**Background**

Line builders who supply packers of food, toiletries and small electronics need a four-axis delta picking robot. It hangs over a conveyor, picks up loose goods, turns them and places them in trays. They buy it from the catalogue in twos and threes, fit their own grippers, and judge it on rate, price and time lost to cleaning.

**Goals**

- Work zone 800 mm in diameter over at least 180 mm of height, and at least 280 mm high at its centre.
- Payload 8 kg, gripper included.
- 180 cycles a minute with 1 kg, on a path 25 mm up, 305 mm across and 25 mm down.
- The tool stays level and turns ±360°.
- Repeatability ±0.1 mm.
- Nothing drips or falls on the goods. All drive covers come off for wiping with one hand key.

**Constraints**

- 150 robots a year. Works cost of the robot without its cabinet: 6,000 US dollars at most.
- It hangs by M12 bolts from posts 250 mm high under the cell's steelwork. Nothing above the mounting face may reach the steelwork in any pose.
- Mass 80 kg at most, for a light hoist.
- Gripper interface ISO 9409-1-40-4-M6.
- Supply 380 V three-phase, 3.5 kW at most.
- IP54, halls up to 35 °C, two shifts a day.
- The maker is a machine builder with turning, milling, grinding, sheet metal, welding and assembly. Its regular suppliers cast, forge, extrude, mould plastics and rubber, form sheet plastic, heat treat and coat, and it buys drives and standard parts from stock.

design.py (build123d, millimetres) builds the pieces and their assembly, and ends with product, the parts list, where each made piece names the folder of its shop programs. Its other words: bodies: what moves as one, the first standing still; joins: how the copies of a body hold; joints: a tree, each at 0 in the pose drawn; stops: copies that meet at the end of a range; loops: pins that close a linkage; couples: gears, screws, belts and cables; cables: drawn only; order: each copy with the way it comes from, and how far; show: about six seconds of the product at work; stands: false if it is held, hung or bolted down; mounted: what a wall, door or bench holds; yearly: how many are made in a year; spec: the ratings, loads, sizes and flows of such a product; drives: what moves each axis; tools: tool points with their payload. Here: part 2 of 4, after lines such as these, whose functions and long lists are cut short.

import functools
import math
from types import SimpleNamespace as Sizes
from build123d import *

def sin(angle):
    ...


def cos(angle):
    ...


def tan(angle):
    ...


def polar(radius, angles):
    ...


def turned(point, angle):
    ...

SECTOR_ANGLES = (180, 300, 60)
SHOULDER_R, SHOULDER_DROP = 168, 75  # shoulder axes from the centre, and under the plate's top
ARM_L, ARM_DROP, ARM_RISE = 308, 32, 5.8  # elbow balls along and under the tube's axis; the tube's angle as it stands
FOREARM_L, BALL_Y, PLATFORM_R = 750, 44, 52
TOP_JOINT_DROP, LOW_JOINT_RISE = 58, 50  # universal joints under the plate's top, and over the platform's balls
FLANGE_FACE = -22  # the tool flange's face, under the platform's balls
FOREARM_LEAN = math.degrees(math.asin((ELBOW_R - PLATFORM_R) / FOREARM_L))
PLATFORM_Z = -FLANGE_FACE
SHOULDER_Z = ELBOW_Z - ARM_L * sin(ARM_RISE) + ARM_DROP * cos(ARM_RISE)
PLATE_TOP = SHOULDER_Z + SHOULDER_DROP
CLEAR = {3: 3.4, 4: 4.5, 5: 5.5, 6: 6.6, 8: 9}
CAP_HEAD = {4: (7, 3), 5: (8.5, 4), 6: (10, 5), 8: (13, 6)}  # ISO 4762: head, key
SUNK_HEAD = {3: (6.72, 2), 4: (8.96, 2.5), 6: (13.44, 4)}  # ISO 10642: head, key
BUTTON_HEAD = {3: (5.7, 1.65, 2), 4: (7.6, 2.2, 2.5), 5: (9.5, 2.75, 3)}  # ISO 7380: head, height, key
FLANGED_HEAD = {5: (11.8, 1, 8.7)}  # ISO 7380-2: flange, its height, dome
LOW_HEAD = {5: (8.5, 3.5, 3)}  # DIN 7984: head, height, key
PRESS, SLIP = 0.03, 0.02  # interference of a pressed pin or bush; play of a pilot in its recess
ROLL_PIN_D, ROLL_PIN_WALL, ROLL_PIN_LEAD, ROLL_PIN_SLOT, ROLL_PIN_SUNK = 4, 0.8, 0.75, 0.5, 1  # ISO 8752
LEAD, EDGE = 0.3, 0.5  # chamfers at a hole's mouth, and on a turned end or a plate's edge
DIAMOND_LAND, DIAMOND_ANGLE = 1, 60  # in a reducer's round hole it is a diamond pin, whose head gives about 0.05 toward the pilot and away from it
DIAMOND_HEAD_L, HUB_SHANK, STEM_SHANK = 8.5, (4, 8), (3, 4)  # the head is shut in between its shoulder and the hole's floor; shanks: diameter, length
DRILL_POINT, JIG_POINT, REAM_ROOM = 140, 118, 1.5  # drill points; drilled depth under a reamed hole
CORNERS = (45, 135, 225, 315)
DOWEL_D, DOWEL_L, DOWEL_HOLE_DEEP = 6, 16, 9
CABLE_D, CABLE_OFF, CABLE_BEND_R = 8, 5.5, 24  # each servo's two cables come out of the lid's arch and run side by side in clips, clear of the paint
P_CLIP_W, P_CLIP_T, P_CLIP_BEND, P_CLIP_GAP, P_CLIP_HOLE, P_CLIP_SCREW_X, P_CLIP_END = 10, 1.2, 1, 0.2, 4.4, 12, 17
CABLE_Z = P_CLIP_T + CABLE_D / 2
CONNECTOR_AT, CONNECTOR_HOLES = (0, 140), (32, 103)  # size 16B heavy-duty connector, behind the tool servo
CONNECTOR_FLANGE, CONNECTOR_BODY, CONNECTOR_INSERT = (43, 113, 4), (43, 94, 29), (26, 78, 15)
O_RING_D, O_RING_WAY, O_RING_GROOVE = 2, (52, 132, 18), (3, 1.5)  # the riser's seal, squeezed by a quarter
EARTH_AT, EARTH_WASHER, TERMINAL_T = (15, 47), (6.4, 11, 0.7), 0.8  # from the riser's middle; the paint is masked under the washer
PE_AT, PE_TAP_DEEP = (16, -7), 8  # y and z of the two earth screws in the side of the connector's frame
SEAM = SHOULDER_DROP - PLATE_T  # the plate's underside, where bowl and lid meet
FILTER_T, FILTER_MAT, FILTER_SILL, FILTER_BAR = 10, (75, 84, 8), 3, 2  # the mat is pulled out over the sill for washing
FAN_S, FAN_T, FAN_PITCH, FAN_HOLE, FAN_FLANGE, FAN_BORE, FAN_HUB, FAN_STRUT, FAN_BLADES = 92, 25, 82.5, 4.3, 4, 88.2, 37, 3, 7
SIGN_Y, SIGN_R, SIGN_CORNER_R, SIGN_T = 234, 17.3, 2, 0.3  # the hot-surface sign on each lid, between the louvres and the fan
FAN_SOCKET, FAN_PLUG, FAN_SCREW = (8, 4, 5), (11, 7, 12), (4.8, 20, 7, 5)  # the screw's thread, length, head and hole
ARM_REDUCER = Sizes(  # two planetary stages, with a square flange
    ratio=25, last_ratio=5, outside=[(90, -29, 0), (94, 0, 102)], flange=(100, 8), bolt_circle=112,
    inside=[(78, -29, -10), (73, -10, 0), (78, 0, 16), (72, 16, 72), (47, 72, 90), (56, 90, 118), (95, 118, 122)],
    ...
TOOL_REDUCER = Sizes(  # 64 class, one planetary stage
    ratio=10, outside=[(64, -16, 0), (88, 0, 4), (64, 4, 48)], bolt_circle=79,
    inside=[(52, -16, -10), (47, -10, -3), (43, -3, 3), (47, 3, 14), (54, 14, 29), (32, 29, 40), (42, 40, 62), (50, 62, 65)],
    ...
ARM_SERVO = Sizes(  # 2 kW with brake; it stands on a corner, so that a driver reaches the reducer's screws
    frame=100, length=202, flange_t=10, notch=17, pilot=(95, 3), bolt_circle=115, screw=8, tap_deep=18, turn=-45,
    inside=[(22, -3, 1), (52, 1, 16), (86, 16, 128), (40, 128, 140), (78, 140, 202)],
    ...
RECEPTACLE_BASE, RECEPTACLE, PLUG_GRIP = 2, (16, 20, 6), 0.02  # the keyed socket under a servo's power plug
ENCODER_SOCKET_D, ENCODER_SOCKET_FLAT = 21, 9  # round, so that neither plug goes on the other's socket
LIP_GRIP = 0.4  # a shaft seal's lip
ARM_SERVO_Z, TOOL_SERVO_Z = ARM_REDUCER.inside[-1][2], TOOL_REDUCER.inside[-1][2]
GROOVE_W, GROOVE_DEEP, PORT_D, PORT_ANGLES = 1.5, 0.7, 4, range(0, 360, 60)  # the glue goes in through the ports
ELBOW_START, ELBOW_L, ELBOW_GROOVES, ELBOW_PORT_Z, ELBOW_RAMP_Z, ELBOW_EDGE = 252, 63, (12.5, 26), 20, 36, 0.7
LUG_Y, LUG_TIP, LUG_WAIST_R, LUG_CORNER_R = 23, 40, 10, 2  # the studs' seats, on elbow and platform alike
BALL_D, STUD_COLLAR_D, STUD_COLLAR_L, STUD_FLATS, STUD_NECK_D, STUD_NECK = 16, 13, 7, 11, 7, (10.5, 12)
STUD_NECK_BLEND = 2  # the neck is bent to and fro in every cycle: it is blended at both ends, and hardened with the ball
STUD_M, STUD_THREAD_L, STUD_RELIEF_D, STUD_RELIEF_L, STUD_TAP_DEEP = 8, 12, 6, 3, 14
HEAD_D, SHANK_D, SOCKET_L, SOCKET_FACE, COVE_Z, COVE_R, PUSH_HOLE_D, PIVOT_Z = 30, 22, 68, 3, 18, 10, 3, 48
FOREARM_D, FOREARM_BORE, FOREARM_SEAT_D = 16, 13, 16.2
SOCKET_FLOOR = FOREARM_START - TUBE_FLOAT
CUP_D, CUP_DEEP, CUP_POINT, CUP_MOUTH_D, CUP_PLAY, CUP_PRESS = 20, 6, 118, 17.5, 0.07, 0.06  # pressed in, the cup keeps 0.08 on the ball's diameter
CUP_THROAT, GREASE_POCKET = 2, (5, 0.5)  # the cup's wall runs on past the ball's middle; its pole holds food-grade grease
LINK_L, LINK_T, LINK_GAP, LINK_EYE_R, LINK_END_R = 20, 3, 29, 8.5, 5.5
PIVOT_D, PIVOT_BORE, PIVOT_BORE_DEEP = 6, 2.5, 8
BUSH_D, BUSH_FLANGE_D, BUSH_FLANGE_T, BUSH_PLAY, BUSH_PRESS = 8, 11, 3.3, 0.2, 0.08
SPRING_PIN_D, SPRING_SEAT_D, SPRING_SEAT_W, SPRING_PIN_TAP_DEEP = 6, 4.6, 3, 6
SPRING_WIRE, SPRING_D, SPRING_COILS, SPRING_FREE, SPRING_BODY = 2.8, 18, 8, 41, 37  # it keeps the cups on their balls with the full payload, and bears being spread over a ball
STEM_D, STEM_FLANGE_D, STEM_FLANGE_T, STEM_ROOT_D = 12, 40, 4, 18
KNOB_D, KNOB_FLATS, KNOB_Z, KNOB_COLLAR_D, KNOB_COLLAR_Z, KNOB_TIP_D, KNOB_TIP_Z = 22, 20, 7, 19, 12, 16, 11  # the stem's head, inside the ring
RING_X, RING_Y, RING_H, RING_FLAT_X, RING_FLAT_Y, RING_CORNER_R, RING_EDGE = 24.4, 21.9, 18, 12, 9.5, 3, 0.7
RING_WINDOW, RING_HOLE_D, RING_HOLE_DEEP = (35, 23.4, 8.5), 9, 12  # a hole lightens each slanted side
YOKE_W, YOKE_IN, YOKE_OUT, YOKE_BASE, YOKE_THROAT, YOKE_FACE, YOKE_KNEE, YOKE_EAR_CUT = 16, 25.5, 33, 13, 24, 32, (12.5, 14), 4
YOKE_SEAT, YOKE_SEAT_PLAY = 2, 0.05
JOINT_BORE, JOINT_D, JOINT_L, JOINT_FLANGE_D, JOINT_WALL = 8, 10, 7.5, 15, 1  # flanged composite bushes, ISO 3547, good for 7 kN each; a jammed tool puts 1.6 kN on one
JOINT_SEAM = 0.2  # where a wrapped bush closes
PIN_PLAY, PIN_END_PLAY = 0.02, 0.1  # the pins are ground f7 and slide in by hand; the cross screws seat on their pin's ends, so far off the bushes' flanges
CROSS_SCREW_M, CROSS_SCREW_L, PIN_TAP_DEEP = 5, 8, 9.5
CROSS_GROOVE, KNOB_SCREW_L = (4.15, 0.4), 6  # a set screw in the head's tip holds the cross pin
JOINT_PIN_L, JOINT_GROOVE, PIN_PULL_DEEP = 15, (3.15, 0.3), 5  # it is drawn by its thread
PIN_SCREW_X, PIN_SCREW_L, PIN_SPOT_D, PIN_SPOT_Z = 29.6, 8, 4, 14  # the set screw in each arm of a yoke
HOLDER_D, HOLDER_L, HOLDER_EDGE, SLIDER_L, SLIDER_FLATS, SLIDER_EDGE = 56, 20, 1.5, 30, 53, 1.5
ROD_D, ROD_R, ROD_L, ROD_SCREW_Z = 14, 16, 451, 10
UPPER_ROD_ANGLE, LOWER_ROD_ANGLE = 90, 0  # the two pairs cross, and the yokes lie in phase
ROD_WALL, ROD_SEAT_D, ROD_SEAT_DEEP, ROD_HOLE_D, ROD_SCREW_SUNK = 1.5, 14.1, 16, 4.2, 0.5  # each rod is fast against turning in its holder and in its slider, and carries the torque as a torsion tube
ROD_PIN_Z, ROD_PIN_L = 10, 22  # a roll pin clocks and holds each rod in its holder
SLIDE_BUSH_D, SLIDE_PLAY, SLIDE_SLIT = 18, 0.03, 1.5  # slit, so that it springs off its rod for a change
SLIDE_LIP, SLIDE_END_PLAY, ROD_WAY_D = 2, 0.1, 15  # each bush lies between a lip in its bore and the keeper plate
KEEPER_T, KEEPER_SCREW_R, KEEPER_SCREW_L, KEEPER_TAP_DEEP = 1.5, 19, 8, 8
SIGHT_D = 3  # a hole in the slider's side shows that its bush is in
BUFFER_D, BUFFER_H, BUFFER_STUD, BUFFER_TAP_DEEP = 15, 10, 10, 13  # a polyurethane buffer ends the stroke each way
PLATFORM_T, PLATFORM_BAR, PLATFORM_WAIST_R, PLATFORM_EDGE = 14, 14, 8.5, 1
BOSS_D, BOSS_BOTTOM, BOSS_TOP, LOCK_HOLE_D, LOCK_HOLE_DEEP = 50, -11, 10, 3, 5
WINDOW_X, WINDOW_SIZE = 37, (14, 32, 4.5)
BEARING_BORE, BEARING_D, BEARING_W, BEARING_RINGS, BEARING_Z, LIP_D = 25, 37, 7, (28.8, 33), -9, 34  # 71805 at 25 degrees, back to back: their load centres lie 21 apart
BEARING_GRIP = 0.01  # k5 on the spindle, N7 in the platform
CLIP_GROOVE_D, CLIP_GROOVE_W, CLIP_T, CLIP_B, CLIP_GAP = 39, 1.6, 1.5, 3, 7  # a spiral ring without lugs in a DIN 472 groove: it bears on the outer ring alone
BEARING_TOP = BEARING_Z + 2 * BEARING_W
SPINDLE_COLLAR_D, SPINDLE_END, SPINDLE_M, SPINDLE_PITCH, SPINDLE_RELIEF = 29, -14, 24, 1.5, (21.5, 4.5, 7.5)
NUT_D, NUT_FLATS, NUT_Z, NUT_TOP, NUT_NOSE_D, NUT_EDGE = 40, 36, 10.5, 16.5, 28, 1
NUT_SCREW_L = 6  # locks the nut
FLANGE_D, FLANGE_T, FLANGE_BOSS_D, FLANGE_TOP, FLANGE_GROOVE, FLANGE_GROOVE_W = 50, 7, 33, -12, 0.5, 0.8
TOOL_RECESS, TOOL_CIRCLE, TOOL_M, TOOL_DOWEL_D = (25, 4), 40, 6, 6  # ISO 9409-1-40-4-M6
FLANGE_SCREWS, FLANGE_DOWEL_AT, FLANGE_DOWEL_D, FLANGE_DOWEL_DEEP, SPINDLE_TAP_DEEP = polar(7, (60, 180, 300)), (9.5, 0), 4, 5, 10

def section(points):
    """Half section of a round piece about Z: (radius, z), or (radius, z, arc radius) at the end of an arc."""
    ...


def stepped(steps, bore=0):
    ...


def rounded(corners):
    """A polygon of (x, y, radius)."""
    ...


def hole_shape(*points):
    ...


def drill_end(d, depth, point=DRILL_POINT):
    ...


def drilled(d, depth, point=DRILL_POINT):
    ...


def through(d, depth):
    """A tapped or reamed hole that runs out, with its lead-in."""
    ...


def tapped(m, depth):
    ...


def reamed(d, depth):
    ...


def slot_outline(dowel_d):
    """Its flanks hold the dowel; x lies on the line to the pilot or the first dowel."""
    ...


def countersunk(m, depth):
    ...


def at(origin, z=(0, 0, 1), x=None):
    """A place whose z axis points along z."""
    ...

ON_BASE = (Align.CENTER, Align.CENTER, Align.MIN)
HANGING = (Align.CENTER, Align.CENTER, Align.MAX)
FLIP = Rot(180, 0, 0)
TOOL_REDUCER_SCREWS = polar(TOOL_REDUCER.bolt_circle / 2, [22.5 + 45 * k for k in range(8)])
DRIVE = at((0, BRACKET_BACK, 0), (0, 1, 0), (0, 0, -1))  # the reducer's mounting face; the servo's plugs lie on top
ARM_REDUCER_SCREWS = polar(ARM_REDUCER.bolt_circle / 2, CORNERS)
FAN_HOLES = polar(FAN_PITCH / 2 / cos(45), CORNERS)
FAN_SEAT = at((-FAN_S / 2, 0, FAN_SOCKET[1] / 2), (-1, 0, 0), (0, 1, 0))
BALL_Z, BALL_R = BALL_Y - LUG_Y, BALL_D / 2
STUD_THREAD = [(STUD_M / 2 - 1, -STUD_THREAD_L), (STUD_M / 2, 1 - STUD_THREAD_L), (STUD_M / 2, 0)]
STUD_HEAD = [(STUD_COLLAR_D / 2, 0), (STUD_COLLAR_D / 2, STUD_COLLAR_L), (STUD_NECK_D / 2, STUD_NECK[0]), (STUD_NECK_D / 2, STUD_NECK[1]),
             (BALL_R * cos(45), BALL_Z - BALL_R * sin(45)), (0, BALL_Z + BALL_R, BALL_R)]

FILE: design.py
def make_ball_stud():
    with BuildPart() as stud:
        revolve(section([(0, -STUD_THREAD_L), *STUD_THREAD, *STUD_HEAD]), Axis.Z)
        fillet(stud.edges().filter_by(GeomType.CIRCLE).filter_by(lambda edge: abs(edge.radius - STUD_NECK_D / 2) < 1e-3), STUD_NECK_BLEND)
        with Locations((0, 0, -STUD_RELIEF_L / 2)):
            Torus((STUD_RELIEF_D + STUD_RELIEF_L) / 2, STUD_RELIEF_L / 2 - 0.01, mode=Mode.SUBTRACT)  # thread relief
        with GridLocations(STUD_FLATS + 4, 0, 2, 1):
            Box(4, STUD_COLLAR_D, STUD_NECK[0], align=ON_BASE, mode=Mode.SUBTRACT)  # spanner flats
    return stud.part


SOCKET_OUTSIDE = [(0, -HEAD_D / 2), (SHANK_D / 2, math.sqrt(HEAD_D**2 - SHANK_D**2) / 2, HEAD_D / 2), (SHANK_D / 2, SOCKET_L - EDGE), (SHANK_D / 2 - EDGE, SOCKET_L)]
SOCKET_INSIDE = [(FOREARM_SEAT_D / 2 + EDGE, SOCKET_L), (FOREARM_SEAT_D / 2, SOCKET_L - EDGE), (FOREARM_SEAT_D / 2, SOCKET_FLOOR), (0, SOCKET_FLOOR)]
MOUTH, PIVOT_HOLE = at((0, 0, 0), (0, 1, 0)), at((SHANK_D / 2, 0, PIVOT_Z), (1, 0, 0))
CUP_FOOT = -CUP_DEEP - (CUP_D - PUSH_HOLE_D) / 2 / tan(CUP_POINT / 2)


def make_socket():
    with BuildPart() as socket:
        revolve(section(SOCKET_OUTSIDE + SOCKET_INSIDE), Axis.Z)
        relief = rounded([(SOCKET_FACE, -HEAD_D, 0), (HEAD_D, -HEAD_D, 0), (HEAD_D, COVE_Z + COVE_R, 0), (SOCKET_FACE, COVE_Z + COVE_R, COVE_R)])
        extrude(Plane.YZ * relief, amount=HEAD_D, both=True, mode=Mode.SUBTRACT)  # room for the stud's side swing
        with Locations(MOUTH * Pos(0, 0, SOCKET_FACE)):
            add(hole_shape((CUP_D / 2 + LEAD, 0), (CUP_D / 2, -LEAD), *drill_end(CUP_D, SOCKET_FACE + CUP_DEEP, CUP_POINT)), mode=Mode.SUBTRACT)
            Hole(PUSH_HOLE_D / 2)
        with Locations(PIVOT_HOLE):
            add(through(PIVOT_D, SHANK_D), mode=Mode.SUBTRACT)
    return socket.part


CUP_R = (CUP_D + CUP_PRESS) / 2
CUP_OUTSIDE = [(0, CUP_FOOT), (PUSH_HOLE_D / 2, CUP_FOOT), (CUP_D / 2 - EDGE, -CUP_DEEP - EDGE / tan(CUP_POINT / 2)),
               (CUP_R, 1 - CUP_DEEP), (CUP_R, SOCKET_FACE)]
SEAT_BALL_R, POCKET_R = BALL_R + CUP_PLAY, GREASE_POCKET[0] / 2
CUP_SEAT = [(CUP_MOUTH_D / 2, SOCKET_FACE), (SEAT_BALL_R, CUP_THROAT), (SEAT_BALL_R, 0), (POCKET_R, -math.sqrt(SEAT_BALL_R**2 - POCKET_R**2), -SEAT_BALL_R)]
CUP_INSIDE = [*CUP_SEAT, (POCKET_R, -BALL_R - GREASE_POCKET[1]), (0, -BALL_R - GREASE_POCKET[1])]


def make_socket_cup():
    with BuildPart() as cup:
        revolve(section(CUP_OUTSIDE + CUP_INSIDE), Axis.Z)
    return cup.part


def link_outline():
    slope = math.degrees(math.asin((LINK_EYE_R - LINK_END_R) / LINK_L))
    eye, end = (LINK_EYE_R * sin(slope), LINK_EYE_R * cos(slope)), (LINK_L + LINK_END_R * sin(slope), LINK_END_R * cos(slope))
    with BuildSketch() as sketch:
        with BuildLine():
            ThreePointArc(eye, (-LINK_EYE_R, 0), (eye[0], -eye[1]))
            ThreePointArc(end, (LINK_L + LINK_END_R, 0), (end[0], -end[1]))
            Line(eye, end)
            Line((eye[0], -eye[1]), (end[0], -end[1]))
        make_face()
    return sketch.sketch


def make_link_plate():
    with BuildPart() as link:
        extrude(link_outline(), amount=LINK_T, dir=(0, 0, 1))
        with Locations(FLIP):
            add(through(BUSH_D, LINK_T), mode=Mode.SUBTRACT)
        with Locations((LINK_L, 0, LINK_T)):
            add(countersunk(3, LINK_T), mode=Mode.SUBTRACT)
    return link.part


BUSH_OUTSIDE = [(BUSH_FLANGE_D / 2 - 0.05, -BUSH_FLANGE_T), (BUSH_FLANGE_D / 2, 0), ((BUSH_D + BUSH_PRESS) / 2, 0), ((BUSH_D + BUSH_PRESS) / 2, LINK_T - LEAD), ((BUSH_D + BUSH_PRESS) / 2 - LEAD, LINK_T)]
BUSH_INSIDE = [((PIVOT_D + BUSH_PLAY) / 2, LINK_T), ((PIVOT_D + BUSH_PLAY) / 2, LEAD - BUSH_FLANGE_T), ((PIVOT_D + BUSH_PLAY) / 2 + LEAD, -BUSH_FLANGE_T)]


def make_link_bush():
    with BuildPart() as bush:
        revolve(section(BUSH_OUTSIDE + BUSH_INSIDE), Axis.Z)
    return bush.part


PIVOT_L = LINK_GAP + 2 * LINK_T


def make_pivot_pin():
    with BuildPart() as pin:
        Cylinder((PIVOT_D + PRESS) / 2, PIVOT_L)
        chamfer(pin.edges().filter_by(GeomType.CIRCLE), EDGE)
        with Locations(Pos(0, 0, PIVOT_L / 2), FLIP * Pos(0, 0, PIVOT_L / 2)):
            add(hole_shape((PIVOT_BORE / 2 + LEAD, 0), (PIVOT_BORE / 2, -LEAD), *drill_end(PIVOT_BORE, PIVOT_BORE_DEEP)), mode=Mode.SUBTRACT)
    return pin.part


def make_spring_pin():
    with BuildPart() as pin:
        Cylinder(SPRING_PIN_D / 2, LINK_GAP)
        chamfer(pin.edges().filter_by(GeomType.CIRCLE), LEAD)
        revolve(stepped([(SPRING_PIN_D + 1, -SPRING_SEAT_W / 2, SPRING_SEAT_W / 2)], SPRING_SEAT_D), Axis.Z, mode=Mode.SUBTRACT)  # the hook lies here
        with Locations(Pos(0, 0, LINK_GAP / 2), FLIP * Pos(0, 0, LINK_GAP / 2)):
            add(tapped(3, SPRING_PIN_TAP_DEEP), mode=Mode.SUBTRACT)
    return pin.part


def make_spring():
    """Stretched between two spring pins that lie along x."""
    coil_r, hook_r, pin_z = (SPRING_D - SPRING_WIRE) / 2, (SPRING_SEAT_D + SPRING_WIRE) / 2 + 0.02, BALL_Y - LINK_L
    with BuildPart() as spring:
        revolve(stepped([(SPRING_D, -SPRING_BODY / 2, SPRING_BODY / 2)], SPRING_D - 2 * SPRING_WIRE), Axis.Z)
        for end in (-1, 1):
            with BuildLine(Plane.YZ) as hook:
                Spline((coil_r, end * (SPRING_BODY / 2 - 1)), (hook_r, end * pin_z), tangents=[(0, end), (0, end)])
                ThreePointArc((hook_r, end * pin_z), (0, end * (pin_z + hook_r)), (-hook_r, end * pin_z))  # an open hook, which passes over the pin's seat
            with BuildSketch(Plane.XY.offset(end * (SPRING_BODY / 2 - 1))):
                with Locations((0, coil_r)):
                    Circle(SPRING_WIRE / 2 - 0.01)
            sweep(path=hook.wire())
    return spring.part


# ================================================================ telescopic shaft (z from a joint's centre)
STEM_L = TOP_JOINT_DROP + TOOL_REDUCER.carrier[0][1]
STEM_SCREWS = polar(TOOL_REDUCER.screw_circle / 2, TOOL_REDUCER.screw_angles)
STEM_DOWEL = polar(TOOL_REDUCER.screw_circle / 2, [TOOL_REDUCER.dowel_angle])[0]
KNOB = [(0, -KNOB_TIP_Z), (KNOB_TIP_D / 2 - EDGE, -KNOB_TIP_Z), (KNOB_TIP_D / 2, EDGE - KNOB_TIP_Z), (KNOB_TIP_D / 2, -KNOB_Z - 1), (KNOB_D / 2 - 1, -KNOB_Z - 1), (KNOB_D / 2, -KNOB_Z),
        (KNOB_D / 2, KNOB_Z), (KNOB_COLLAR_D / 2, KNOB_Z + 2), (KNOB_COLLAR_D / 2, KNOB_COLLAR_Z), (STEM_D / 2, KNOB_COLLAR_Z + 4)]
STEM_FRONT = [*KNOB, (STEM_D / 2, STEM_L - STEM_FLANGE_T - 4), (STEM_ROOT_D / 2, STEM_L - STEM_FLANGE_T), (STEM_FLANGE_D / 2 - EDGE, STEM_L - STEM_FLANGE_T), (STEM_FLANGE_D / 2, STEM_L - STEM_FLANGE_T + EDGE)]
PILOT_R, PILOT_END = (TOOL_REDUCER.recess[0] - SLIP) / 2, STEM_L + TOOL_REDUCER.recess[1] - 0.5
STEM_BACK = [(STEM_FLANGE_D / 2, STEM_L), (PILOT_R, STEM_L), (PILOT_R, PILOT_END - EDGE), (PILOT_R - EDGE, PILOT_END), (0, PILOT_END)]
KNOB_SEATS = [at((0, side * KNOB_FLATS / 2, 0), (0, side, 0)) for side in (-1, 1)]
KNOB_TIP = Pos(0, 0, -KNOB_TIP_Z) * FLIP


def knob_cuts():
    """Two flats, the cross pin's seat, and the set screw's hole in the tip."""
    with BuildPart() as cuts:
        with Locations(*KNOB_SEATS):
            Box(2 * KNOB_COLLAR_Z, KNOB_D, 2, align=ON_BASE)
            add(through(JOINT_BORE, KNOB_FLATS / 2))
        with Locations(KNOB_TIP):
            add(through(4, KNOB_TIP_Z))  # M4
    return cuts.part


def make_drive_stem():
    with BuildPart() as stem:
        revolve(section(STEM_FRONT + STEM_BACK), Axis.Z)
        add(knob_cuts(), mode=Mode.SUBTRACT)
        with Locations(*[(*point, STEM_L) for point in STEM_SCREWS]):
            Hole(CLEAR[TOOL_REDUCER.screw] / 2, STEM_FLANGE_T)
        with Locations((*STEM_DOWEL, STEM_L)):
            add(through(STEM_SHANK[0] - PRESS, STEM_FLANGE_T), mode=Mode.SUBTRACT)
    return stem.part


RING_OUTLINE = [(*turned(corner, angle), RING_CORNER_R) for angle in (0, 180) for corner in ((RING_X, -RING_FLAT_Y), (RING_X, RING_FLAT_Y), (RING_FLAT_X, RING_Y), (-RING_FLAT_X, RING_Y))]
RING_BORES = [at((0, side * RING_Y, 0), (0, side, 0)) for side in (-1, 1)] + [at((side * RING_X, 0, 0), (side, 0, 0)) for side in (-1, 1)]
RING_HOLES = [at((a * (RING_X + RING_FLAT_X) / 2, b * (RING_Y + RING_FLAT_Y) / 2, 0), (a, b, 0)) for a in (-1, 1) for b in (-1, 1)]


def make_joint_ring():
    with BuildPart() as ring:
        with BuildSketch():
            add(rounded(RING_OUTLINE))
            RectangleRounded(*RING_WINDOW, mode=Mode.SUBTRACT)
        extrude(amount=RING_H / 2, both=True)
        chamfer(ring.faces().sort_by(Axis.Z)[0].edges() + ring.faces().sort_by(Axis.Z)[-1].edges(), RING_EDGE)
        with Locations(*RING_BORES):
            CounterSinkHole(JOINT_D / 2, JOINT_D / 2 + JOINT_WALL, RING_FLAT_X, 90)  # H7; the chamfer clears the bush's bend
        with Locations(*RING_HOLES):
            add(drilled(RING_HOLE_D, RING_HOLE_DEEP), mode=Mode.SUBTRACT)
    return ring.part


PIN_R, CROSS_PIN_L = (JOINT_BORE - PIN_PLAY) / 2, 2 * (RING_Y + JOINT_WALL + PIN_END_PLAY)
CROSS_PIN_ENDS = [turn * Pos(0, 0, CROSS_PIN_L / 2) for turn in (Pos(), FLIP)]


def make_cross_pin():
    with BuildPart() as pin:
        Cylinder(PIN_R, CROSS_PIN_L)
        chamfer(pin.edges().filter_by(GeomType.CIRCLE), LEAD)
        revolve(stepped([(JOINT_BORE + 1, -CROSS_GROOVE[0] / 2, CROSS_GROOVE[0] / 2)], JOINT_BORE - 2 * CROSS_GROOVE[1]), Axis.Z, mode=Mode.SUBTRACT)
        with Locations(*CROSS_PIN_ENDS):
            add(tapped(CROSS_SCREW_M, PIN_TAP_DEEP), mode=Mode.SUBTRACT)
    return pin.part

JOINT_GROOVE_ENDS = (PIN_SCREW_X - JOINT_GROOVE[0] / 2, PIN_SCREW_X + JOINT_GROOVE[0] / 2)


def make_joint_pin():
    """It lies flush in its yoke's ear; the ear bears on the bush's flange."""
    with BuildPart() as pin:
        with Locations((0, 0, YOKE_OUT)):
            Cylinder(PIN_R, JOINT_PIN_L, align=HANGING)
        chamfer(pin.edges().filter_by(GeomType.CIRCLE), LEAD)
        revolve(stepped([(JOINT_BORE + 1, *JOINT_GROOVE_ENDS)], JOINT_BORE - 2 * JOINT_GROOVE[1]), Axis.Z, mode=Mode.SUBTRACT)
        with Locations((0, 0, YOKE_OUT)):
            add(tapped(4, PIN_PULL_DEEP), mode=Mode.SUBTRACT)
    return pin.part


YOKE_HALF = [(YOKE_BASE, YOKE_THROAT, 4.5), (YOKE_IN, YOKE_KNEE[0], 4.5), (YOKE_IN, -YOKE_W / 2, 0), (YOKE_OUT, -YOKE_W / 2, 0), (YOKE_OUT, YOKE_KNEE[1], 3), (YOKE_BASE, YOKE_FACE, 4.2), (YOKE_BASE, YOKE_FACE + YOKE_SEAT, 0)]
YOKE_OUTLINE = YOKE_HALF + [(-x, z, r) for x, z, r in YOKE_HALF[::-1]]
PIN_SPOTS = [Pos(side * PIN_SCREW_X, 0, PIN_SPOT_Z) for side in (-1, 1)]


def make_yoke():
    with BuildPart() as yoke:
        extrude(Plane.XZ * rounded(YOKE_OUTLINE), amount=YOKE_W / 2, both=True)
        chamfer(yoke.edges().filter_by(Axis.X).group_by(Axis.Z)[0], YOKE_EAR_CUT)
        with Locations(*[at((side * YOKE_OUT, 0, 0), (side, 0, 0)) for side in (-1, 1)]):
            add(through(JOINT_BORE, YOKE_OUT - YOKE_IN), mode=Mode.SUBTRACT)
        with Locations(*PIN_SPOTS):
            Cylinder(PIN_SPOT_D / 2, YOKE_FACE, align=ON_BASE, mode=Mode.SUBTRACT)
            add(drilled(3, PIN_SPOT_Z), mode=Mode.SUBTRACT)  # M3
        with Locations(Pos(0, 0, YOKE_THROAT) * FLIP):
            add(countersunk(6, YOKE_FACE + YOKE_SEAT - YOKE_THROAT), mode=Mode.SUBTRACT)
    return yoke.part


YOKE_SLOT = (2 * YOKE_BASE + YOKE_W + 1, YOKE_W + YOKE_SEAT_PLAY)
ROD_PIN_DEEP = ROLL_PIN_SUNK + ROD_PIN_L + 0.5


def rod_pins(rod_angle):
    return [Rot(0, 0, angle) * at((HOLDER_D / 2, 0, ROD_PIN_Z), (1, 0, 0)) for angle in (rod_angle, rod_angle + 180)]


def end_holder(rod_angle, grooved):
    with BuildPart() as holder:
        Cylinder(HOLDER_D / 2, HOLDER_L, align=ON_BASE)
        chamfer(holder.edges().filter_by(GeomType.CIRCLE), HOLDER_EDGE)
        if grooved:
            revolve(stepped([(HOLDER_D + 2, (HOLDER_L - GROOVE_W) / 2, (HOLDER_L + GROOVE_W) / 2)], HOLDER_D - 2 * GROOVE_DEEP), Axis.Z, mode=Mode.SUBTRACT)
        with BuildSketch():
            SlotOverall(*YOKE_SLOT)  # the yoke's foot drives through its flanks
        extrude(amount=YOKE_SEAT, mode=Mode.SUBTRACT)
        chamfer(holder.faces().sort_by(Axis.Z)[0].inner_wires()[0].edges(), LEAD)
        with Locations(Pos(0, 0, YOKE_SEAT) * FLIP):
            add(through(6, HOLDER_L), mode=Mode.SUBTRACT)
        with Locations(*[(*point, HOLDER_L) for point in polar(ROD_R, (rod_angle, rod_angle + 180))]):
            add(through(ROD_SEAT_D, ROD_SEAT_DEEP), mode=Mode.SUBTRACT)
        with Locations(*rod_pins(rod_angle)):
            add(drilled(ROLL_PIN_D, ROD_PIN_DEEP, JIG_POINT), mode=Mode.SUBTRACT)
    return holder.part


def make_upper_holder():
    return end_holder(UPPER_ROD_ANGLE, True)


def make_lower_holder():
    return end_holder(LOWER_ROD_ANGLE, False)


ROD_SCREWS = [at((side * (HOLDER_D / 2 - ROD_SCREW_SUNK), 0, ROD_SCREW_Z), (side, 0, 0)) for side in (-1, 1)]
SIGHT_HOLES = [at((0, side * HOLDER_D / 2, SLIDER_L / 2), (0, side, 0)) for side in (-1, 1)]
BUFFER_SEATS = [FLIP, Pos(0, 0, SLIDER_L)]
SLIDER_FOOT = Pos(0, 0, KEEPER_T) * FLIP  # the face on which the keeper plate lies
OWN_RODS, SLIDING_RODS, KEEPER_SCREWS = polar(ROD_R, (0, 180)), polar(ROD_R, (90, 270)), polar(KEEPER_SCREW_R, CORNERS)
BUSH_SEAT_DEEP = SLIDER_L - KEEPER_T - SLIDE_LIP
SLIDE_BUSH_L = BUSH_SEAT_DEEP - SLIDE_END_PLAY


def make_slider():
    with BuildPart() as slider:
        revolve(stepped([(HOLDER_D, KEEPER_T, SLIDER_L)]), Axis.Z)
        chamfer(slider.faces().sort_by(Axis.Z)[-1].edges(), SLIDER_EDGE)
        chamfer(slider.faces().sort_by(Axis.Z)[0].edges(), EDGE)
        Box(SLIDER_FLATS, SLIDER_FLATS, SLIDER_L, align=ON_BASE, rotation=(0, 0, 45), mode=Mode.INTERSECT)
        with Locations(SLIDER_FOOT):
            with Locations(*OWN_RODS):
                add(through(ROD_SEAT_D, SLIDER_L), mode=Mode.SUBTRACT)
            with Locations(*SLIDING_RODS):
                add(through(SLIDE_BUSH_D, BUSH_SEAT_DEEP), mode=Mode.SUBTRACT)
            with Locations(*KEEPER_SCREWS):
                add(tapped(3, KEEPER_TAP_DEEP), mode=Mode.SUBTRACT)
        with Locations(*[(*point, SLIDER_L) for point in SLIDING_RODS]):
            add(through(ROD_WAY_D, SLIDE_LIP), mode=Mode.SUBTRACT)
        with Locations(*ROD_SCREWS):
            head = SUNK_HEAD[4][0] / 2
            add(hole_shape((head + ROD_SCREW_SUNK, ROD_SCREW_SUNK), (CLEAR[4] / 2, CLEAR[4] / 2 - head), (CLEAR[4] / 2, ROD_R - HOLDER_D / 2), (0, ROD_R - HOLDER_D / 2)), mode=Mode.SUBTRACT)
            add(drilled(4, HOLDER_D / 2), mode=Mode.SUBTRACT)  # M4 across the core
        with Locations(*SIGHT_HOLES):
            add(drilled(SIGHT_D, HOLDER_D / 2 - ROD_R), mode=Mode.SUBTRACT)
        with Locations(SLIDER_FOOT, BUFFER_SEATS[1]):
            add(tapped(4, BUFFER_TAP_DEEP), mode=Mode.SUBTRACT)
    return slider.part


KEEPER_HOLES = [*[(point, ROD_WAY_D) for point in OWN_RODS + SLIDING_RODS], *[(point, CLEAR[3]) for point in KEEPER_SCREWS], ((0, 0), CLEAR[4])]


def make_keeper_plate():
    with BuildPart() as keeper:
        Cylinder(SLIDER_FLATS / 2, KEEPER_T, align=ON_BASE)
        for centre, d in KEEPER_HOLES:
            with Locations(centre):
                Hole(d / 2)
    return keeper.part


ROD_HOLES = [(ROD_PIN_Z - HOLDER_L + ROD_SEAT_DEEP, ROLL_PIN_D), (ROD_L - SLIDER_L + ROD_SCREW_Z, ROD_HOLE_D)]  # in one plane: z, diameter


def make_shaft_rod():
    with BuildPart() as rod:
        revolve(stepped([(ROD_D, 0, ROD_L)], ROD_D - 2 * ROD_WALL), Axis.Z)
        chamfer(rod.edges().filter_by(GeomType.CIRCLE).group_by(SortBy.RADIUS)[-1], EDGE)
        for z, d in ROD_HOLES:
            with Locations(at((0, 0, z), (1, 0, 0))):
                Hole(d / 2)
    return rod.part


def make_slide_bush():
    with BuildPart() as bush:
        revolve(stepped([(SLIDE_BUSH_D - SLIP, 0, SLIDE_BUSH_L)], ROD_D + SLIDE_PLAY), Axis.Z)
        chamfer(bush.edges().filter_by(GeomType.CIRCLE), EDGE)
        Box(SLIDE_BUSH_D, SLIDE_SLIT, SLIDE_BUSH_L, align=(Align.MAX, Align.CENTER, Align.MIN), mode=Mode.SUBTRACT)
    return bush.part


# ================================================================ platform
PLATFORM_END = PLATFORM_R + PLATFORM_BAR / 2
PLATFORM_OUTLINE = [(*turned(corner, angle), corner[2]) for angle in SECTOR_ANGLES for corner in ((PLATFORM_END, -LUG_Y, 0), (PLATFORM_END, LUG_Y, 0), (LUG_Y / tan(60), LUG_Y, PLATFORM_WAIST_R))]
PLATFORM_STUDS = [Rot(0, 0, angle) * at((PLATFORM_R, side * LUG_Y, 0), (0, side, 0)) for angle in SECTOR_ANGLES for side in (-1, 1)]
LOCK_HOLES = [Rot(0, 0, angle) * at((PLATFORM_END, 0, 0), (1, 0, 0)) for angle in SECTOR_ANGLES]


def make_platform():
    with BuildPart() as platform:
        extrude(rounded(PLATFORM_OUTLINE), amount=PLATFORM_T / 2, both=True)
        chamfer(platform.faces().sort_by(Axis.Z)[0].edges() + platform.faces().sort_by(Axis.Z)[-1].edges(), PLATFORM_EDGE)
        with BuildSketch():
            with PolarLocations(WINDOW_X, 3, SECTOR_ANGLES[0]):
                RectangleRounded(*WINDOW_SIZE)
        extrude(amount=PLATFORM_T, both=True, mode=Mode.SUBTRACT)
        revolve(section([(0, BOSS_BOTTOM), (BOSS_D / 2 - PLATFORM_EDGE, BOSS_BOTTOM), (BOSS_D / 2, BOSS_BOTTOM + PLATFORM_EDGE),
                         (BOSS_D / 2, BOSS_TOP - PLATFORM_EDGE), (BOSS_D / 2 - PLATFORM_EDGE, BOSS_TOP), (0, BOSS_TOP)]), Axis.Z)
        with Locations((0, 0, BOSS_TOP)):
            add(through(BEARING_D - BEARING_GRIP, BOSS_TOP - BEARING_Z), mode=Mode.SUBTRACT)
            Hole(LIP_D / 2)
        revolve(stepped([(CLIP_GROOVE_D, BEARING_TOP, BEARING_TOP + CLIP_GROOVE_W)]), Axis.Z, mode=Mode.SUBTRACT)
        with Locations(*PLATFORM_STUDS):
            add(tapped(STUD_M, STUD_TAP_DEEP), mode=Mode.SUBTRACT)
        with Locations(*LOCK_HOLES):
            add(drilled(LOCK_HOLE_D, LOCK_HOLE_DEEP, JIG_POINT), mode=Mode.SUBTRACT)  # for the zeroing gauge
    return platform.part


JOURNAL_R, COLLAR_R = (BEARING_BORE + BEARING_GRIP) / 2, (SPINDLE_COLLAR_D - SLIP) / 2
SPINDLE_FRONT = [*[(r, LOW_JOINT_RISE - z) for r, z in KNOB], (STEM_D / 2, NUT_TOP + 4), (STEM_ROOT_D / 2, NUT_TOP), (SPINDLE_M / 2 - 1.2, NUT_TOP), (SPINDLE_M / 2, NUT_TOP - 1.2)]
SPINDLE_SEAT = [(JOURNAL_R - EDGE, SPINDLE_RELIEF[1]), (JOURNAL_R, SPINDLE_RELIEF[1] - EDGE), (JOURNAL_R, BEARING_Z), (COLLAR_R, BEARING_Z), (COLLAR_R, SPINDLE_END + EDGE), (COLLAR_R - EDGE, SPINDLE_END), (0, SPINDLE_END)]


def make_spindle():
    relief_d, relief_from, relief_to = SPINDLE_RELIEF
    with BuildPart() as spindle:
        revolve(section([*SPINDLE_FRONT, (SPINDLE_M / 2, relief_to), (relief_d / 2, relief_to), (relief_d / 2, relief_from), *SPINDLE_SEAT]), Axis.Z)
        with Locations(Pos(0, 0, LOW_JOINT_RISE) * FLIP):
            add(knob_cuts(), mode=Mode.SUBTRACT)
        with Locations(*[Pos(*point, SPINDLE_END) * FLIP for point in FLANGE_SCREWS]):
            add(tapped(4, SPINDLE_TAP_DEEP), mode=Mode.SUBTRACT)
        with Locations(Pos(*FLANGE_DOWEL_AT, SPINDLE_END) * FLIP):
            add(reamed(FLANGE_DOWEL_D - PRESS, FLANGE_DOWEL_DEEP), mode=Mode.SUBTRACT)
    return spindle.part


NUT_OUTSIDE = [(NUT_NOSE_D / 2 - LEAD, BEARING_TOP), (NUT_NOSE_D / 2, BEARING_TOP + LEAD), (NUT_NOSE_D / 2, NUT_Z), (NUT_D / 2 - EDGE, NUT_Z), (NUT_D / 2, NUT_Z + EDGE), (NUT_D / 2, NUT_TOP - NUT_EDGE), (NUT_D / 2 - NUT_EDGE, NUT_TOP)]
NUT_SCREW = at((0, NUT_FLATS / 2, (NUT_Z + NUT_TOP) / 2), (0, 1, 0))


def make_locknut():
    with BuildPart() as nut:
        revolve(section([(SPINDLE_M / 2, BEARING_TOP), *NUT_OUTSIDE, (SPINDLE_M / 2, NUT_TOP)]), Axis.Z)
        Box(NUT_D + 1, NUT_FLATS, 2 * NUT_TOP, mode=Mode.INTERSECT)
        with Locations(NUT_SCREW):
            add(drilled(3, NUT_SCREW_L + 2), mode=Mode.SUBTRACT)  # M3
    return nut.part


FLANGE_MID, FLANGE_BACK, FLANGE_WEB = FLANGE_FACE + FLANGE_T / 2, FLANGE_FACE + FLANGE_T, FLANGE_FACE + TOOL_RECESS[1]
FLANGE_RIM = [(FLANGE_D / 2 - EDGE, FLANGE_FACE), (FLANGE_D / 2, FLANGE_FACE + EDGE), (FLANGE_D / 2, FLANGE_BACK - EDGE), (FLANGE_D / 2 - EDGE, FLANGE_BACK),
              (FLANGE_BOSS_D / 2, FLANGE_BACK), (FLANGE_BOSS_D / 2, FLANGE_TOP)]
FLANGE_SEAT = [(SPINDLE_COLLAR_D / 2 + LEAD, FLANGE_TOP), (SPINDLE_COLLAR_D / 2, FLANGE_TOP - LEAD), (SPINDLE_COLLAR_D / 2, SPINDLE_END), (0, SPINDLE_END)]
FLANGE_RECESS = [(TOOL_RECESS[0] / 2 + LEAD, FLANGE_FACE), (TOOL_RECESS[0] / 2, FLANGE_FACE + LEAD), (TOOL_RECESS[0] / 2, FLANGE_WEB), (0, FLANGE_WEB)]
TOOL_HOLES, TOOL_DOWEL_AT = polar(TOOL_CIRCLE / 2, CORNERS), (TOOL_CIRCLE / 2, 0)
FLANGE_SLOT = Pos(*FLANGE_DOWEL_AT, FLANGE_WEB) * FLIP


def make_tool_flange():
    with BuildPart() as flange:
        revolve(section(FLANGE_RIM + FLANGE_SEAT + FLANGE_RECESS[::-1]), Axis.Z)
        revolve(stepped([(FLANGE_D + 2, FLANGE_MID - FLANGE_GROOVE_W / 2, FLANGE_MID + FLANGE_GROOVE_W / 2)], FLANGE_D - 2 * FLANGE_GROOVE), Axis.Z, mode=Mode.SUBTRACT)
        with Locations(*[Pos(*point, FLANGE_FACE) * FLIP for point in TOOL_HOLES]):
            add(through(TOOL_M, FLANGE_T), mode=Mode.SUBTRACT)
        with Locations(Pos(*TOOL_DOWEL_AT, FLANGE_FACE) * FLIP):
            add(through(TOOL_DOWEL_D, FLANGE_T), mode=Mode.SUBTRACT)
        with Locations(*[Pos(*point, FLANGE_WEB) * FLIP for point in FLANGE_SCREWS]):
            add(countersunk(4, SPINDLE_END - FLANGE_WEB), mode=Mode.SUBTRACT)
        extrude(FLANGE_SLOT * slot_outline(FLANGE_DOWEL_D), amount=FLANGE_WEB - SPINDLE_END, mode=Mode.SUBTRACT)
    return flange.part


# ================================================================ bought parts
def make_ring(bore, d, bottom, top):
    """A tube, bearing ring, washer or disc."""
    with BuildPart() as ring:
        revolve(stepped([(d, bottom, top)], bore), Axis.Z)
    return ring.part


def make_shaft_seal(shaft_d, d, air, oil):
    """A rubber-covered case with a sprung lip, which leans toward the oil."""
    r, high, wide = shaft_d / 2, (d - shaft_d) / 2, oil - air
    outline = [(1, 0), (1, 1), (0.75, 1), (0.75, 0.3), (0.35, 0.3), (0.35, 0.9), (0.2, 0.9), (-LIP_GRIP / high, 0.7), (0.2, 0.3), (0.2, 0)]
    with BuildPart() as seal:
        revolve(section([(r + a * high, air + b * wide) for a, b in outline]), Axis.Z)
    return seal.part


def make_ball_bearing(bore, d, bottom, top):
    """Two rings and their balls, as they sit in a servo or reducer."""
    wall, ball = (d - bore) / 8, 0.15 * (d - bore)
    with BuildPart() as bearing:
        revolve(stepped([(bore + 2 * wall, bottom, top)], bore), Axis.Z)
        revolve(stepped([(d, bottom, top)], d - 2 * wall), Axis.Z)
        revolve(stepped([(d - wall, (bottom + top) / 2 - ball, (bottom + top) / 2 + ball)], bore + wall), Axis.Z)  # the row of balls
    return bearing.part


def servo_screws(servo):
    return polar(servo.bolt_circle / 2, [angle + servo.turn for angle in CORNERS])


def make_reducer_housing(reducer, servo):
    top, adaptor_from = reducer.inside[-1][2], reducer.outside[-1][2]
    with BuildPart() as housing:
        revolve(stepped(reducer.outside), Axis.Z)
        chamfer(housing.edges().group_by(Axis.Z)[0], 2 if reducer is ARM_REDUCER else EDGE)
        with BuildSketch(Plane.XY.offset(adaptor_from)):
            RectangleRounded(servo.frame, servo.frame, servo.frame / 25, rotation=servo.turn)
        extrude(amount=top - adaptor_from)
        if reducer is ARM_REDUCER:
            square, thick = reducer.flange
            with BuildSketch():
                RectangleRounded(square, square, square / 25)
                with Locations(*ARM_REDUCER_SCREWS):
                    Circle(CLEAR[6] / 2, mode=Mode.SUBTRACT)
            extrude(amount=thick)
        else:
            with Locations(*[(*point, reducer.outside[1][2]) for point in TOOL_REDUCER_SCREWS]):
                add(drilled(CLEAR[4], reducer.outside[1][2]), mode=Mode.SUBTRACT)
        revolve(stepped(reducer.inside), Axis.Z, mode=Mode.SUBTRACT)
        with Locations(*[(*point, top) for point in servo_screws(servo)]):
            Hole(servo.screw / 2, servo.tap_deep)
        with Locations(Rot(0, 0, servo.turn) * clamp_screw(reducer)):
            Cylinder(CAP_HEAD[reducer.clamp[0]][0] / 2, servo.frame, align=ON_BASE, mode=Mode.SUBTRACT)  # the key reaches the clamp here; a cap shuts the hole
    return housing.part


def make_planet_carrier(steps, planet, planet_r):
    with BuildPart() as carrier:
        revolve(stepped(steps), Axis.Z)
        with BuildSketch(Plane.XY.offset(steps[-1][2])):
            with PolarLocations(planet_r, 3):
                Circle(planet[0] / 2 - 0.05)
        extrude(amount=planet[3] - steps[-1][2])
    return carrier.part


def make_reducer_output(reducer):
    with BuildPart() as output:
        add(make_planet_carrier(reducer.carrier, reducer.planet, reducer.planet_r))
        with Locations((0, 0, reducer.carrier[0][1])):
            Hole(reducer.recess[0] / 2, reducer.recess[1])
            with Locations(*polar(reducer.screw_circle / 2, reducer.screw_angles)):
                Hole(reducer.screw / 2, reducer.screw_deep)
            with Locations(*polar(reducer.screw_circle / 2, [reducer.dowel_angle])):
                Hole(reducer.dowel / 2, DOWEL_HOLE_DEEP)
    return output.part


def clamp_screw(reducer):
    return at((reducer.clamp[2], reducer.clamp[3], reducer.input[-1][2] - 6), (0, 1, 0))


def make_reducer_input(reducer, servo):
    """The first sun, on a slit collar that clamps the servo's shaft."""
    (collar_d, bottom, top), (m, length, _, seat) = reducer.input[-1], reducer.clamp
    shaft_d, shaft_end = servo.rotor[0][0], reducer.inside[-1][2] + servo.rotor[0][1]
    with BuildPart() as sun:
        revolve(stepped(reducer.input), Axis.Z)
        revolve(stepped([(shaft_d, shaft_end - 1, top)]), Axis.Z, mode=Mode.SUBTRACT)
        with Locations((0, 0, bottom)):
            Box(collar_d, 1, top - bottom, align=(Align.MIN, Align.CENTER, Align.MIN), mode=Mode.SUBTRACT)
        with Locations(clamp_screw(reducer)):
            Cylinder(CAP_HEAD[m][0] / 2 + 0.3, collar_d, align=ON_BASE, mode=Mode.SUBTRACT)
            Cylinder(CLEAR[m] / 2, seat, align=HANGING, mode=Mode.SUBTRACT)
            Cylinder(m / 2, collar_d, align=HANGING, mode=Mode.SUBTRACT)
    return sun.part


def plug_seats(servo):
    """Power, then encoder."""
    return [at((-servo.frame / 2 - RECEPTACLE_BASE, 0, z), (-1, 0, 0), (0, 1, 0)) for z in servo.plugs]


def receptacle_outline(grip, size=RECEPTACLE):
    with BuildSketch() as outline:
        Rectangle(size[0] - grip, size[1] - grip)
        chamfer(outline.vertices().sort_by_distance(size)[0], min(size[:2]) / 4)  # key
    return outline.sketch


def encoder_outline(grip):
    with BuildSketch() as outline:
        Circle((ENCODER_SOCKET_D - grip) / 2)
        with Locations((ENCODER_SOCKET_FLAT - grip / 2, 0)):
            Rectangle(ENCODER_SOCKET_D, ENCODER_SOCKET_D, align=(Align.MIN, Align.CENTER), mode=Mode.SUBTRACT)  # key
    return outline.sketch


def servo_plug(servo, outline):
    with BuildPart() as plug:
        Box(*servo.plug[1:], servo.plug[0] - RECEPTACLE_BASE, align=ON_BASE)
        chamfer(plug.faces().sort_by(Axis.Z)[-1].edges(), EDGE)
        extrude(outline, amount=RECEPTACLE[2], mode=Mode.SUBTRACT)
    return plug.part


def make_servo_plug(servo):
    return servo_plug(servo, receptacle_outline(PLUG_GRIP))


def make_encoder_plug(servo):
    return servo_plug(servo, encoder_outline(PLUG_GRIP))


def make_servo_housing(servo):
    with BuildPart() as housing:
        with BuildSketch():
            RectangleRounded(servo.frame, servo.frame, 2)
        extrude(amount=servo.length)
        with BuildSketch(Plane.XY.offset(servo.flange_t)):
            with GridLocations(servo.frame, servo.frame, 2, 2):
                RectangleRounded(2 * servo.notch, 2 * servo.notch, 4)
        extrude(amount=servo.length, mode=Mode.SUBTRACT)
        Cylinder(servo.pilot[0] / 2, servo.pilot[1], align=HANGING)
        chamfer(housing.edges().group_by(Axis.Z)[0], EDGE)
        for seat, outline in zip(plug_seats(servo), (receptacle_outline(0), encoder_outline(0))):
            with Locations(seat):
                Box(*servo.plug[1:], RECEPTACLE_BASE, align=HANGING)
            extrude(seat * outline, amount=RECEPTACLE[2])
        revolve(stepped(servo.inside), Axis.Z, mode=Mode.SUBTRACT)
        with Locations(*polar(servo.bolt_circle / 2, CORNERS)):
            Hole(CLEAR[servo.screw] / 2, servo.flange_t)
    return housing.part


def make_servo_rotor(servo):
    with BuildPart() as rotor:
        revolve(stepped(servo.rotor), Axis.Z)
        chamfer(rotor.edges().group_by(Axis.Z)[0], EDGE)
    return rotor.part


def make_servo_stator(servo):
    bore, d, bottom, top = servo.stator
    with BuildPart() as stator:
        revolve(stepped([(d - 6, bottom, bottom + 6), (d, bottom + 6, top - 6), (d - 6, top - 6, top)], bore), Axis.Z)  # stack and end windings
    return stator.part


def make_encoder_board(servo):
    bore, d, bottom, top = servo.encoder
    with BuildPart() as board:
        revolve(stepped([(d, bottom, top)], bore), Axis.Z)
        with Locations((0, 0, top)):
            with PolarLocations(d / 4 + 2, 3):
                Box(9, 9, 2, align=ON_BASE)
    return board.part


def make_fan_frame():
    with BuildPart() as frame:
        with BuildSketch(Plane.XY, Plane.XY.offset(FAN_T - FAN_FLANGE)):
            RectangleRounded(FAN_S, FAN_S, FAN_FLANGE)
        extrude(amount=FAN_FLANGE)
        Cylinder(FAN_S / 2 - 0.2, FAN_T, align=ON_BASE)
        Cylinder(FAN_BORE / 2, FAN_T, align=ON_BASE, mode=Mode.SUBTRACT)
        with BuildSketch():
            Circle(FAN_HUB / 2)
            with PolarLocations(0, 2, 0, 180):
                Rectangle(FAN_BORE + 1, FAN_FLANGE)  # the struts that carry the motor
        extrude(amount=FAN_STRUT)
        with Locations(*FAN_HOLES):
            Hole(FAN_HOLE / 2)
        extrude(FAN_SEAT * receptacle_outline(0, FAN_SOCKET), amount=FAN_SOCKET[2])
    return frame.part


def make_fan_rotor():
    low, high, tip = FAN_STRUT + 0.4, FAN_T - 0.5, FAN_BORE / 2 - 1.2
    with BuildPart() as rotor:
        with PolarLocations(FAN_HUB / 2 - 2, FAN_BLADES):
            with Locations(Pos(0, 0, (low + high) / 2) * Rot(45, 0, 0)):
                Box(tip, FAN_T, 1.2, align=(Align.MIN, Align.CENTER, Align.CENTER))  # flat blades
        revolve(stepped([(FAN_HUB, low, high)]), Axis.Z)
        revolve(stepped([(2 * tip, low, high)]), Axis.Z, mode=Mode.INTERSECT)
    return rotor.part


def make_filter_frame():
    wide, long, thick = FILTER_MAT
    with BuildPart() as frame:
        with BuildSketch():
            RectangleRounded(FAN_S, FAN_S, FAN_FLANGE)
            with GridLocations(wide / 3, long / 3, 3, 3):
                Rectangle(wide / 3 - FILTER_BAR, long / 3 - FILTER_BAR, mode=Mode.SUBTRACT)
            with Locations(*FAN_HOLES):
                Circle(FAN_SCREW[3] / 2, mode=Mode.SUBTRACT)
        extrude(amount=FILTER_T)
        with Locations((0, 0, FILTER_T)):
            Box(wide, long, thick, align=HANGING, mode=Mode.SUBTRACT)
            Box(wide, FAN_S, thick - FILTER_SILL, align=(Align.CENTER, Align.MAX, Align.MAX), mode=Mode.SUBTRACT)
    return frame.part


def make_filter_mat():
    with BuildPart() as mat:
        Box(*FILTER_MAT, align=HANGING)
    return mat.part


def make_lid_sign():
    with BuildPart() as sign:
        extrude(rounded([(*corner, SIGN_CORNER_R) for corner in polar(SIGN_R, (90, 210, 330))]), amount=SIGN_T, dir=(0, 0, 1))
    return sign.part


def make_fan_plug():
    with BuildPart() as plug:
        Box(*FAN_PLUG, align=ON_BASE)
        extrude(receptacle_outline(PLUG_GRIP, FAN_SOCKET), amount=FAN_SOCKET[2], mode=Mode.SUBTRACT)
    return plug.part


def make_fan_screw():
    d, length, head, _ = FAN_SCREW
    return socket_screw([*shank(d, length), (d / 2, (d - head) / 2), (head / 2, 0), (0, 0)], d / 2, 0, 0.4 * d)


def make_cable_clip():
    loop_r, bend_r, lower = (CABLE_D + P_CLIP_T) / 2, P_CLIP_BEND + P_CLIP_T / 2, P_CLIP_T / 2
    upper = lower + P_CLIP_T + P_CLIP_GAP
    fall = math.degrees(math.asin((CABLE_Z - upper - bend_r) / (loop_r + bend_r)))
    bend_x = (loop_r + bend_r) * cos(fall)
    with BuildPart() as clip:
        with BuildLine(Plane.XZ) as band:
            Line((P_CLIP_END, lower), (0, lower))
            CenterArc((0, CABLE_Z), loop_r, -90, -270 - fall)
            CenterArc((bend_x, upper + bend_r), bend_r, 180 - fall, 90 + fall)
            Line((bend_x, upper), (P_CLIP_END, upper))
        with BuildSketch(Plane((P_CLIP_END, 0, lower), x_dir=(0, 1, 0), z_dir=(-1, 0, 0))):
            Rectangle(P_CLIP_W, P_CLIP_T)
        sweep(path=band.line)
        with Locations((P_CLIP_SCREW_X, 0)):
            Hole(P_CLIP_HOLE / 2)
        fillet(clip.edges().filter_by(Axis.Z).group_by(Axis.X)[-1], 0.4 * P_CLIP_W)
    return clip.part


PE_SEATS = [at((CONNECTOR_INSERT[0] / 2, side * PE_AT[0], PE_AT[1]), (1, 0, 0), (0, 0, -1)) for side in (1, -1)]  # for the plate's wire, then the riser's


def make_connector_housing():
    with BuildPart() as housing:
        for width, length, high in (CONNECTOR_FLANGE, CONNECTOR_BODY):
            with BuildSketch():
                RectangleRounded(width, length, 4)
            extrude(amount=high)
        with Locations(at((0, 0, CONNECTOR_BODY[2] - 12), (1, 0, 0))):
            with GridLocations(0, CONNECTOR_INSERT[1] - 20, 1, 2):
                Cylinder(3, CONNECTOR_BODY[0] + 6)  # the hood's levers latch on these
        Box(*CONNECTOR_INSERT[:2], 2 * CONNECTOR_BODY[2], mode=Mode.SUBTRACT)
        with Locations((0, 0, CONNECTOR_BODY[2])):
            Box(CONNECTOR_BODY[0] - 7, CONNECTOR_BODY[1] - 7, 10, align=HANGING, mode=Mode.SUBTRACT)
        with GridLocations(*CONNECTOR_HOLES, 2, 2):
            Hole(CLEAR[4] / 2)
    return housing.part


def make_connector_insert():
    width, length, below = CONNECTOR_INSERT
    top = CONNECTOR_BODY[2] - 4
    with BuildPart() as insert:
        with Locations((0, 0, -below)):
            Box(width, length, below + top, align=ON_BASE)
        with Locations((0, 0, top)):
            with GridLocations(6, 5.4, 4, 12):
                Box(2, 2, 6, align=HANGING, mode=Mode.SUBTRACT)
            with Locations((width / 2, length / 2)):
                Box(5, 5, 6, align=HANGING, mode=Mode.SUBTRACT)  # key
        with Locations(*PE_SEATS):
            Hole(2, PE_TAP_DEEP)
    return insert.part


def make_ring_terminal(m):
    with BuildPart() as terminal:
        with BuildSketch():
            Circle(m)
            Rectangle(m + 5, 3.4, align=(Align.MIN, Align.CENTER))
            Circle(m / 2 + 0.2, mode=Mode.SUBTRACT)
        extrude(amount=TERMINAL_T)
        with BuildSketch(Plane.YZ.offset(m + 4)):
            with Locations((0, 2)):
                Circle(2)
                Circle(1.2, mode=Mode.SUBTRACT)
        extrude(amount=11.5)
    return terminal.part


def make_o_ring():
    x, y, r = O_RING_WAY
    with BuildPart() as ring:
        with BuildSketch(Plane.XZ):
            with Locations((x / 2, 0)):
                Circle(O_RING_D / 2)
        with BuildLine() as way:
            FilletPolyline((x / 2, 0), (x / 2, y / 2), (-x / 2, y / 2), (-x / 2, 0), radius=r)
        sweep(path=way.wire())
        mirror(about=Plane.XZ)
    return ring.part


def make_circlip():
    """Two turns of flat wire, wound into its groove by hand; between its ends it is one turn thick."""
    with BuildPart() as clip:
        with BuildSketch():
            Circle(CLIP_GROOVE_D / 2)
            Circle(CLIP_GROOVE_D / 2 - CLIP_B, mode=Mode.SUBTRACT)
        extrude(amount=CLIP_T)
        with Locations((0, 0, CLIP_T)):
            Box(CLIP_GROOVE_D, CLIP_GAP, CLIP_T / 2, align=(Align.MIN, Align.CENTER, Align.MAX), mode=Mode.SUBTRACT)
    return clip.part

def make_joint_bush():
    """Its flange lies on z = 0."""
    with BuildPart() as bush:
        revolve(stepped([(JOINT_D, JOINT_WALL - JOINT_L, 0), (JOINT_FLANGE_D, 0, JOINT_WALL)], JOINT_BORE), Axis.Z)
        chamfer(bush.faces().sort_by(Axis.Z)[0].outer_wire().edges(), LEAD)
        fillet(bush.faces().sort_by(Axis.Z)[-1].inner_wires()[0].edges(), 0.9 * JOINT_WALL)
        Box(JOINT_FLANGE_D, JOINT_SEAM, 2 * JOINT_L, align=(Align.MIN, Align.CENTER, Align.CENTER), mode=Mode.SUBTRACT)
    return bush.part


def socket_screw(points, key, top, deep):
    with BuildPart() as screw:
        revolve(section(points), Axis.Z)
        with BuildSketch(Plane.XY.offset(top)):
            RegularPolygon(key / 2, 6, major_radius=False)
        extrude(amount=-deep, mode=Mode.SUBTRACT)
    return screw.part


def shank(m, length):
    return [(0, -length), (0.4 * m, -length), (m / 2, 0.1 * m - length)]


def make_cap_screw(m, length):
    head, key = CAP_HEAD[m]
    return socket_screw([*shank(m, length), (m / 2, 0), (head / 2, 0), (head / 2, 0.9 * m), (head / 2 - 0.1 * m, m), (0, m)], key, m, 0.55 * m)


def make_low_screw(m, length):
    head, high, key = LOW_HEAD[m]
    return socket_screw([*shank(m, length), (m / 2, 0), (head / 2, 0), (head / 2, high - 0.1 * m), (head / 2 - 0.1 * m, high), (0, high)], key, high, 0.5 * m)


def make_sunk_screw(m, length):
    head, key = SUNK_HEAD[m]
    return socket_screw([*shank(m, length), (m / 2, (m - head) / 2), (head / 2, 0), (0, 0)], key, 0, 0.4 * m)


def make_button_screw(m, length):
    head, high, key = BUTTON_HEAD[m]
    return socket_screw([*shank(m, length), (m / 2, 0), (head / 2, 0), (head / 2, 0.4), (0.4 * m, high, head / 2), (0, high)], key, high, 0.4 * m)


def make_flanged_screw(m, length):
    (flange, rim, dome), (_, high, key) = FLANGED_HEAD[m], BUTTON_HEAD[m]
    return socket_screw([*shank(m, length), (m / 2, 0), (flange / 2, 0), (flange / 2, rim), (dome / 2, rim), (0.4 * m, high, dome / 2), (0, high)], key, high, 0.4 * m)


def make_set_screw(m, length):
    return socket_screw([*shank(m, length), (m / 2, 0), (0, 0)], m / 2, 0, 0.4 * m)


def make_roll_pin(length):
    with BuildPart() as pin:
        Cylinder(ROLL_PIN_D / 2, length, align=HANGING)
        chamfer(pin.edges().filter_by(GeomType.CIRCLE), ROLL_PIN_WALL / 2, ROLL_PIN_LEAD)
        Hole(ROLL_PIN_D / 2 - ROLL_PIN_WALL)
        Box(ROLL_PIN_D, ROLL_PIN_SLOT, length, align=(Align.MIN, Align.CENTER, Align.MAX), mode=Mode.SUBTRACT)
    return pin.part


def make_carbon_tube(bore, d, ends, holes, hole_d):
    """Cut and cross drilled in one jig by its maker; the holes lie along y."""
    with BuildPart() as tube:
        revolve(stepped([(d, *ends)], bore), Axis.Z)
        with Locations(*[at((0, 0, z), (0, 1, 0)) for z in holes]):
            Hole(hole_d / 2)
    return tube.part


def make_stop_buffer():
    with BuildPart() as buffer:
        revolve(section([*shank(4, BUFFER_STUD), (2, 0), (BUFFER_D / 2, 0), (BUFFER_D / 2, BUFFER_H), (0, BUFFER_H)]), Axis.Z)
        fillet(buffer.edges().group_by(Axis.Z)[-1], 1)
    return buffer.part


def make_dowel(d, length):
    with BuildPart() as dowel:
        Cylinder(d / 2, length, align=ON_BASE)
        chamfer(dowel.edges().filter_by(GeomType.CIRCLE), d / 10)
    return dowel.part


def make_diamond_pin(d, shank_d, shank_l):
    """Its head stands on its shoulder at z = 0, and is relieved along x so that it bears on two lands."""
    head_l, r = DIAMOND_HEAD_L, (d - SLIP) / 2
    with BuildPart() as pin:
        with BuildSketch():
            tip = r + DIAMOND_LAND / 2 / tan(DIAMOND_ANGLE / 2)
            Polygon(*[(side * x, side * y) for side in (1, -1) for x, y in ((tip * tan(DIAMOND_ANGLE / 2), 0), (0, tip))], align=None)
        extrude(amount=head_l)
        revolve(section([(0, 0), (r, 0), (r, head_l - d / 5), (r - d / 10, head_l), (0, head_l)]), Axis.Z, mode=Mode.INTERSECT)
        Cylinder(shank_d / 2, shank_l, align=HANGING)
        chamfer(pin.faces().sort_by(Axis.Z)[0].edges(), shank_d / 10)
    return pin.part


# ================================================================ where things stand
TOP = Pos(0, 0, PLATE_TOP)
SECTORS = [Rot(0, 0, angle) for angle in SECTOR_ANGLES]
SHOULDERS = [sector * Pos(SHOULDER_R, 0, SHOULDER_Z) for sector in SECTORS]
LIDS = [shoulder * Pos(0, 0, SEAM) for shoulder in SHOULDERS]
ARMS = [shoulder * Rot(0, -ARM_RISE, 0) for shoulder in SHOULDERS]
DRIVES = [shoulder * DRIVE for shoulder in SHOULDERS]
OUTPUTS = [arm * DRIVE for arm in ARMS]
INPUTS = [drive * Rot(0, 0, ARM_SERVO.turn) for drive in DRIVES]
SERVOS = [place * Pos(0, 0, ARM_SERVO_Z) for place in INPUTS]
ELBOWS = [arm * Pos(ELBOW_START, 0, 0) * Rot(0, 90, 0) for arm in ARMS]
PAIRS = [sector * Pos(PLATFORM_R, 0, PLATFORM_Z) * Rot(0, FOREARM_LEAN, 0) for sector in SECTORS]  # z up the forearms
FOREARMS = [pair * Pos(0, side * BALL_Y, 0) * Rot(0, 0, 90 + side * 90) for pair in PAIRS for side in (-1, 1)]  # y toward the partner
SOCKETS = [forearm * end for forearm in FOREARMS for end in (Pos(0, 0, FOREARM_L) * Rot(0, 180, 0), Pos())]  # elbow, then platform
PIVOTS = [socket * at((0, 0, PIVOT_Z), (1, 0, 0), (0, 1, 0)) for socket in SOCKETS]
LINKS = [pivot * side * Pos(0, 0, LINK_GAP / 2) for pivot in PIVOTS for side in (Pos(), FLIP)]
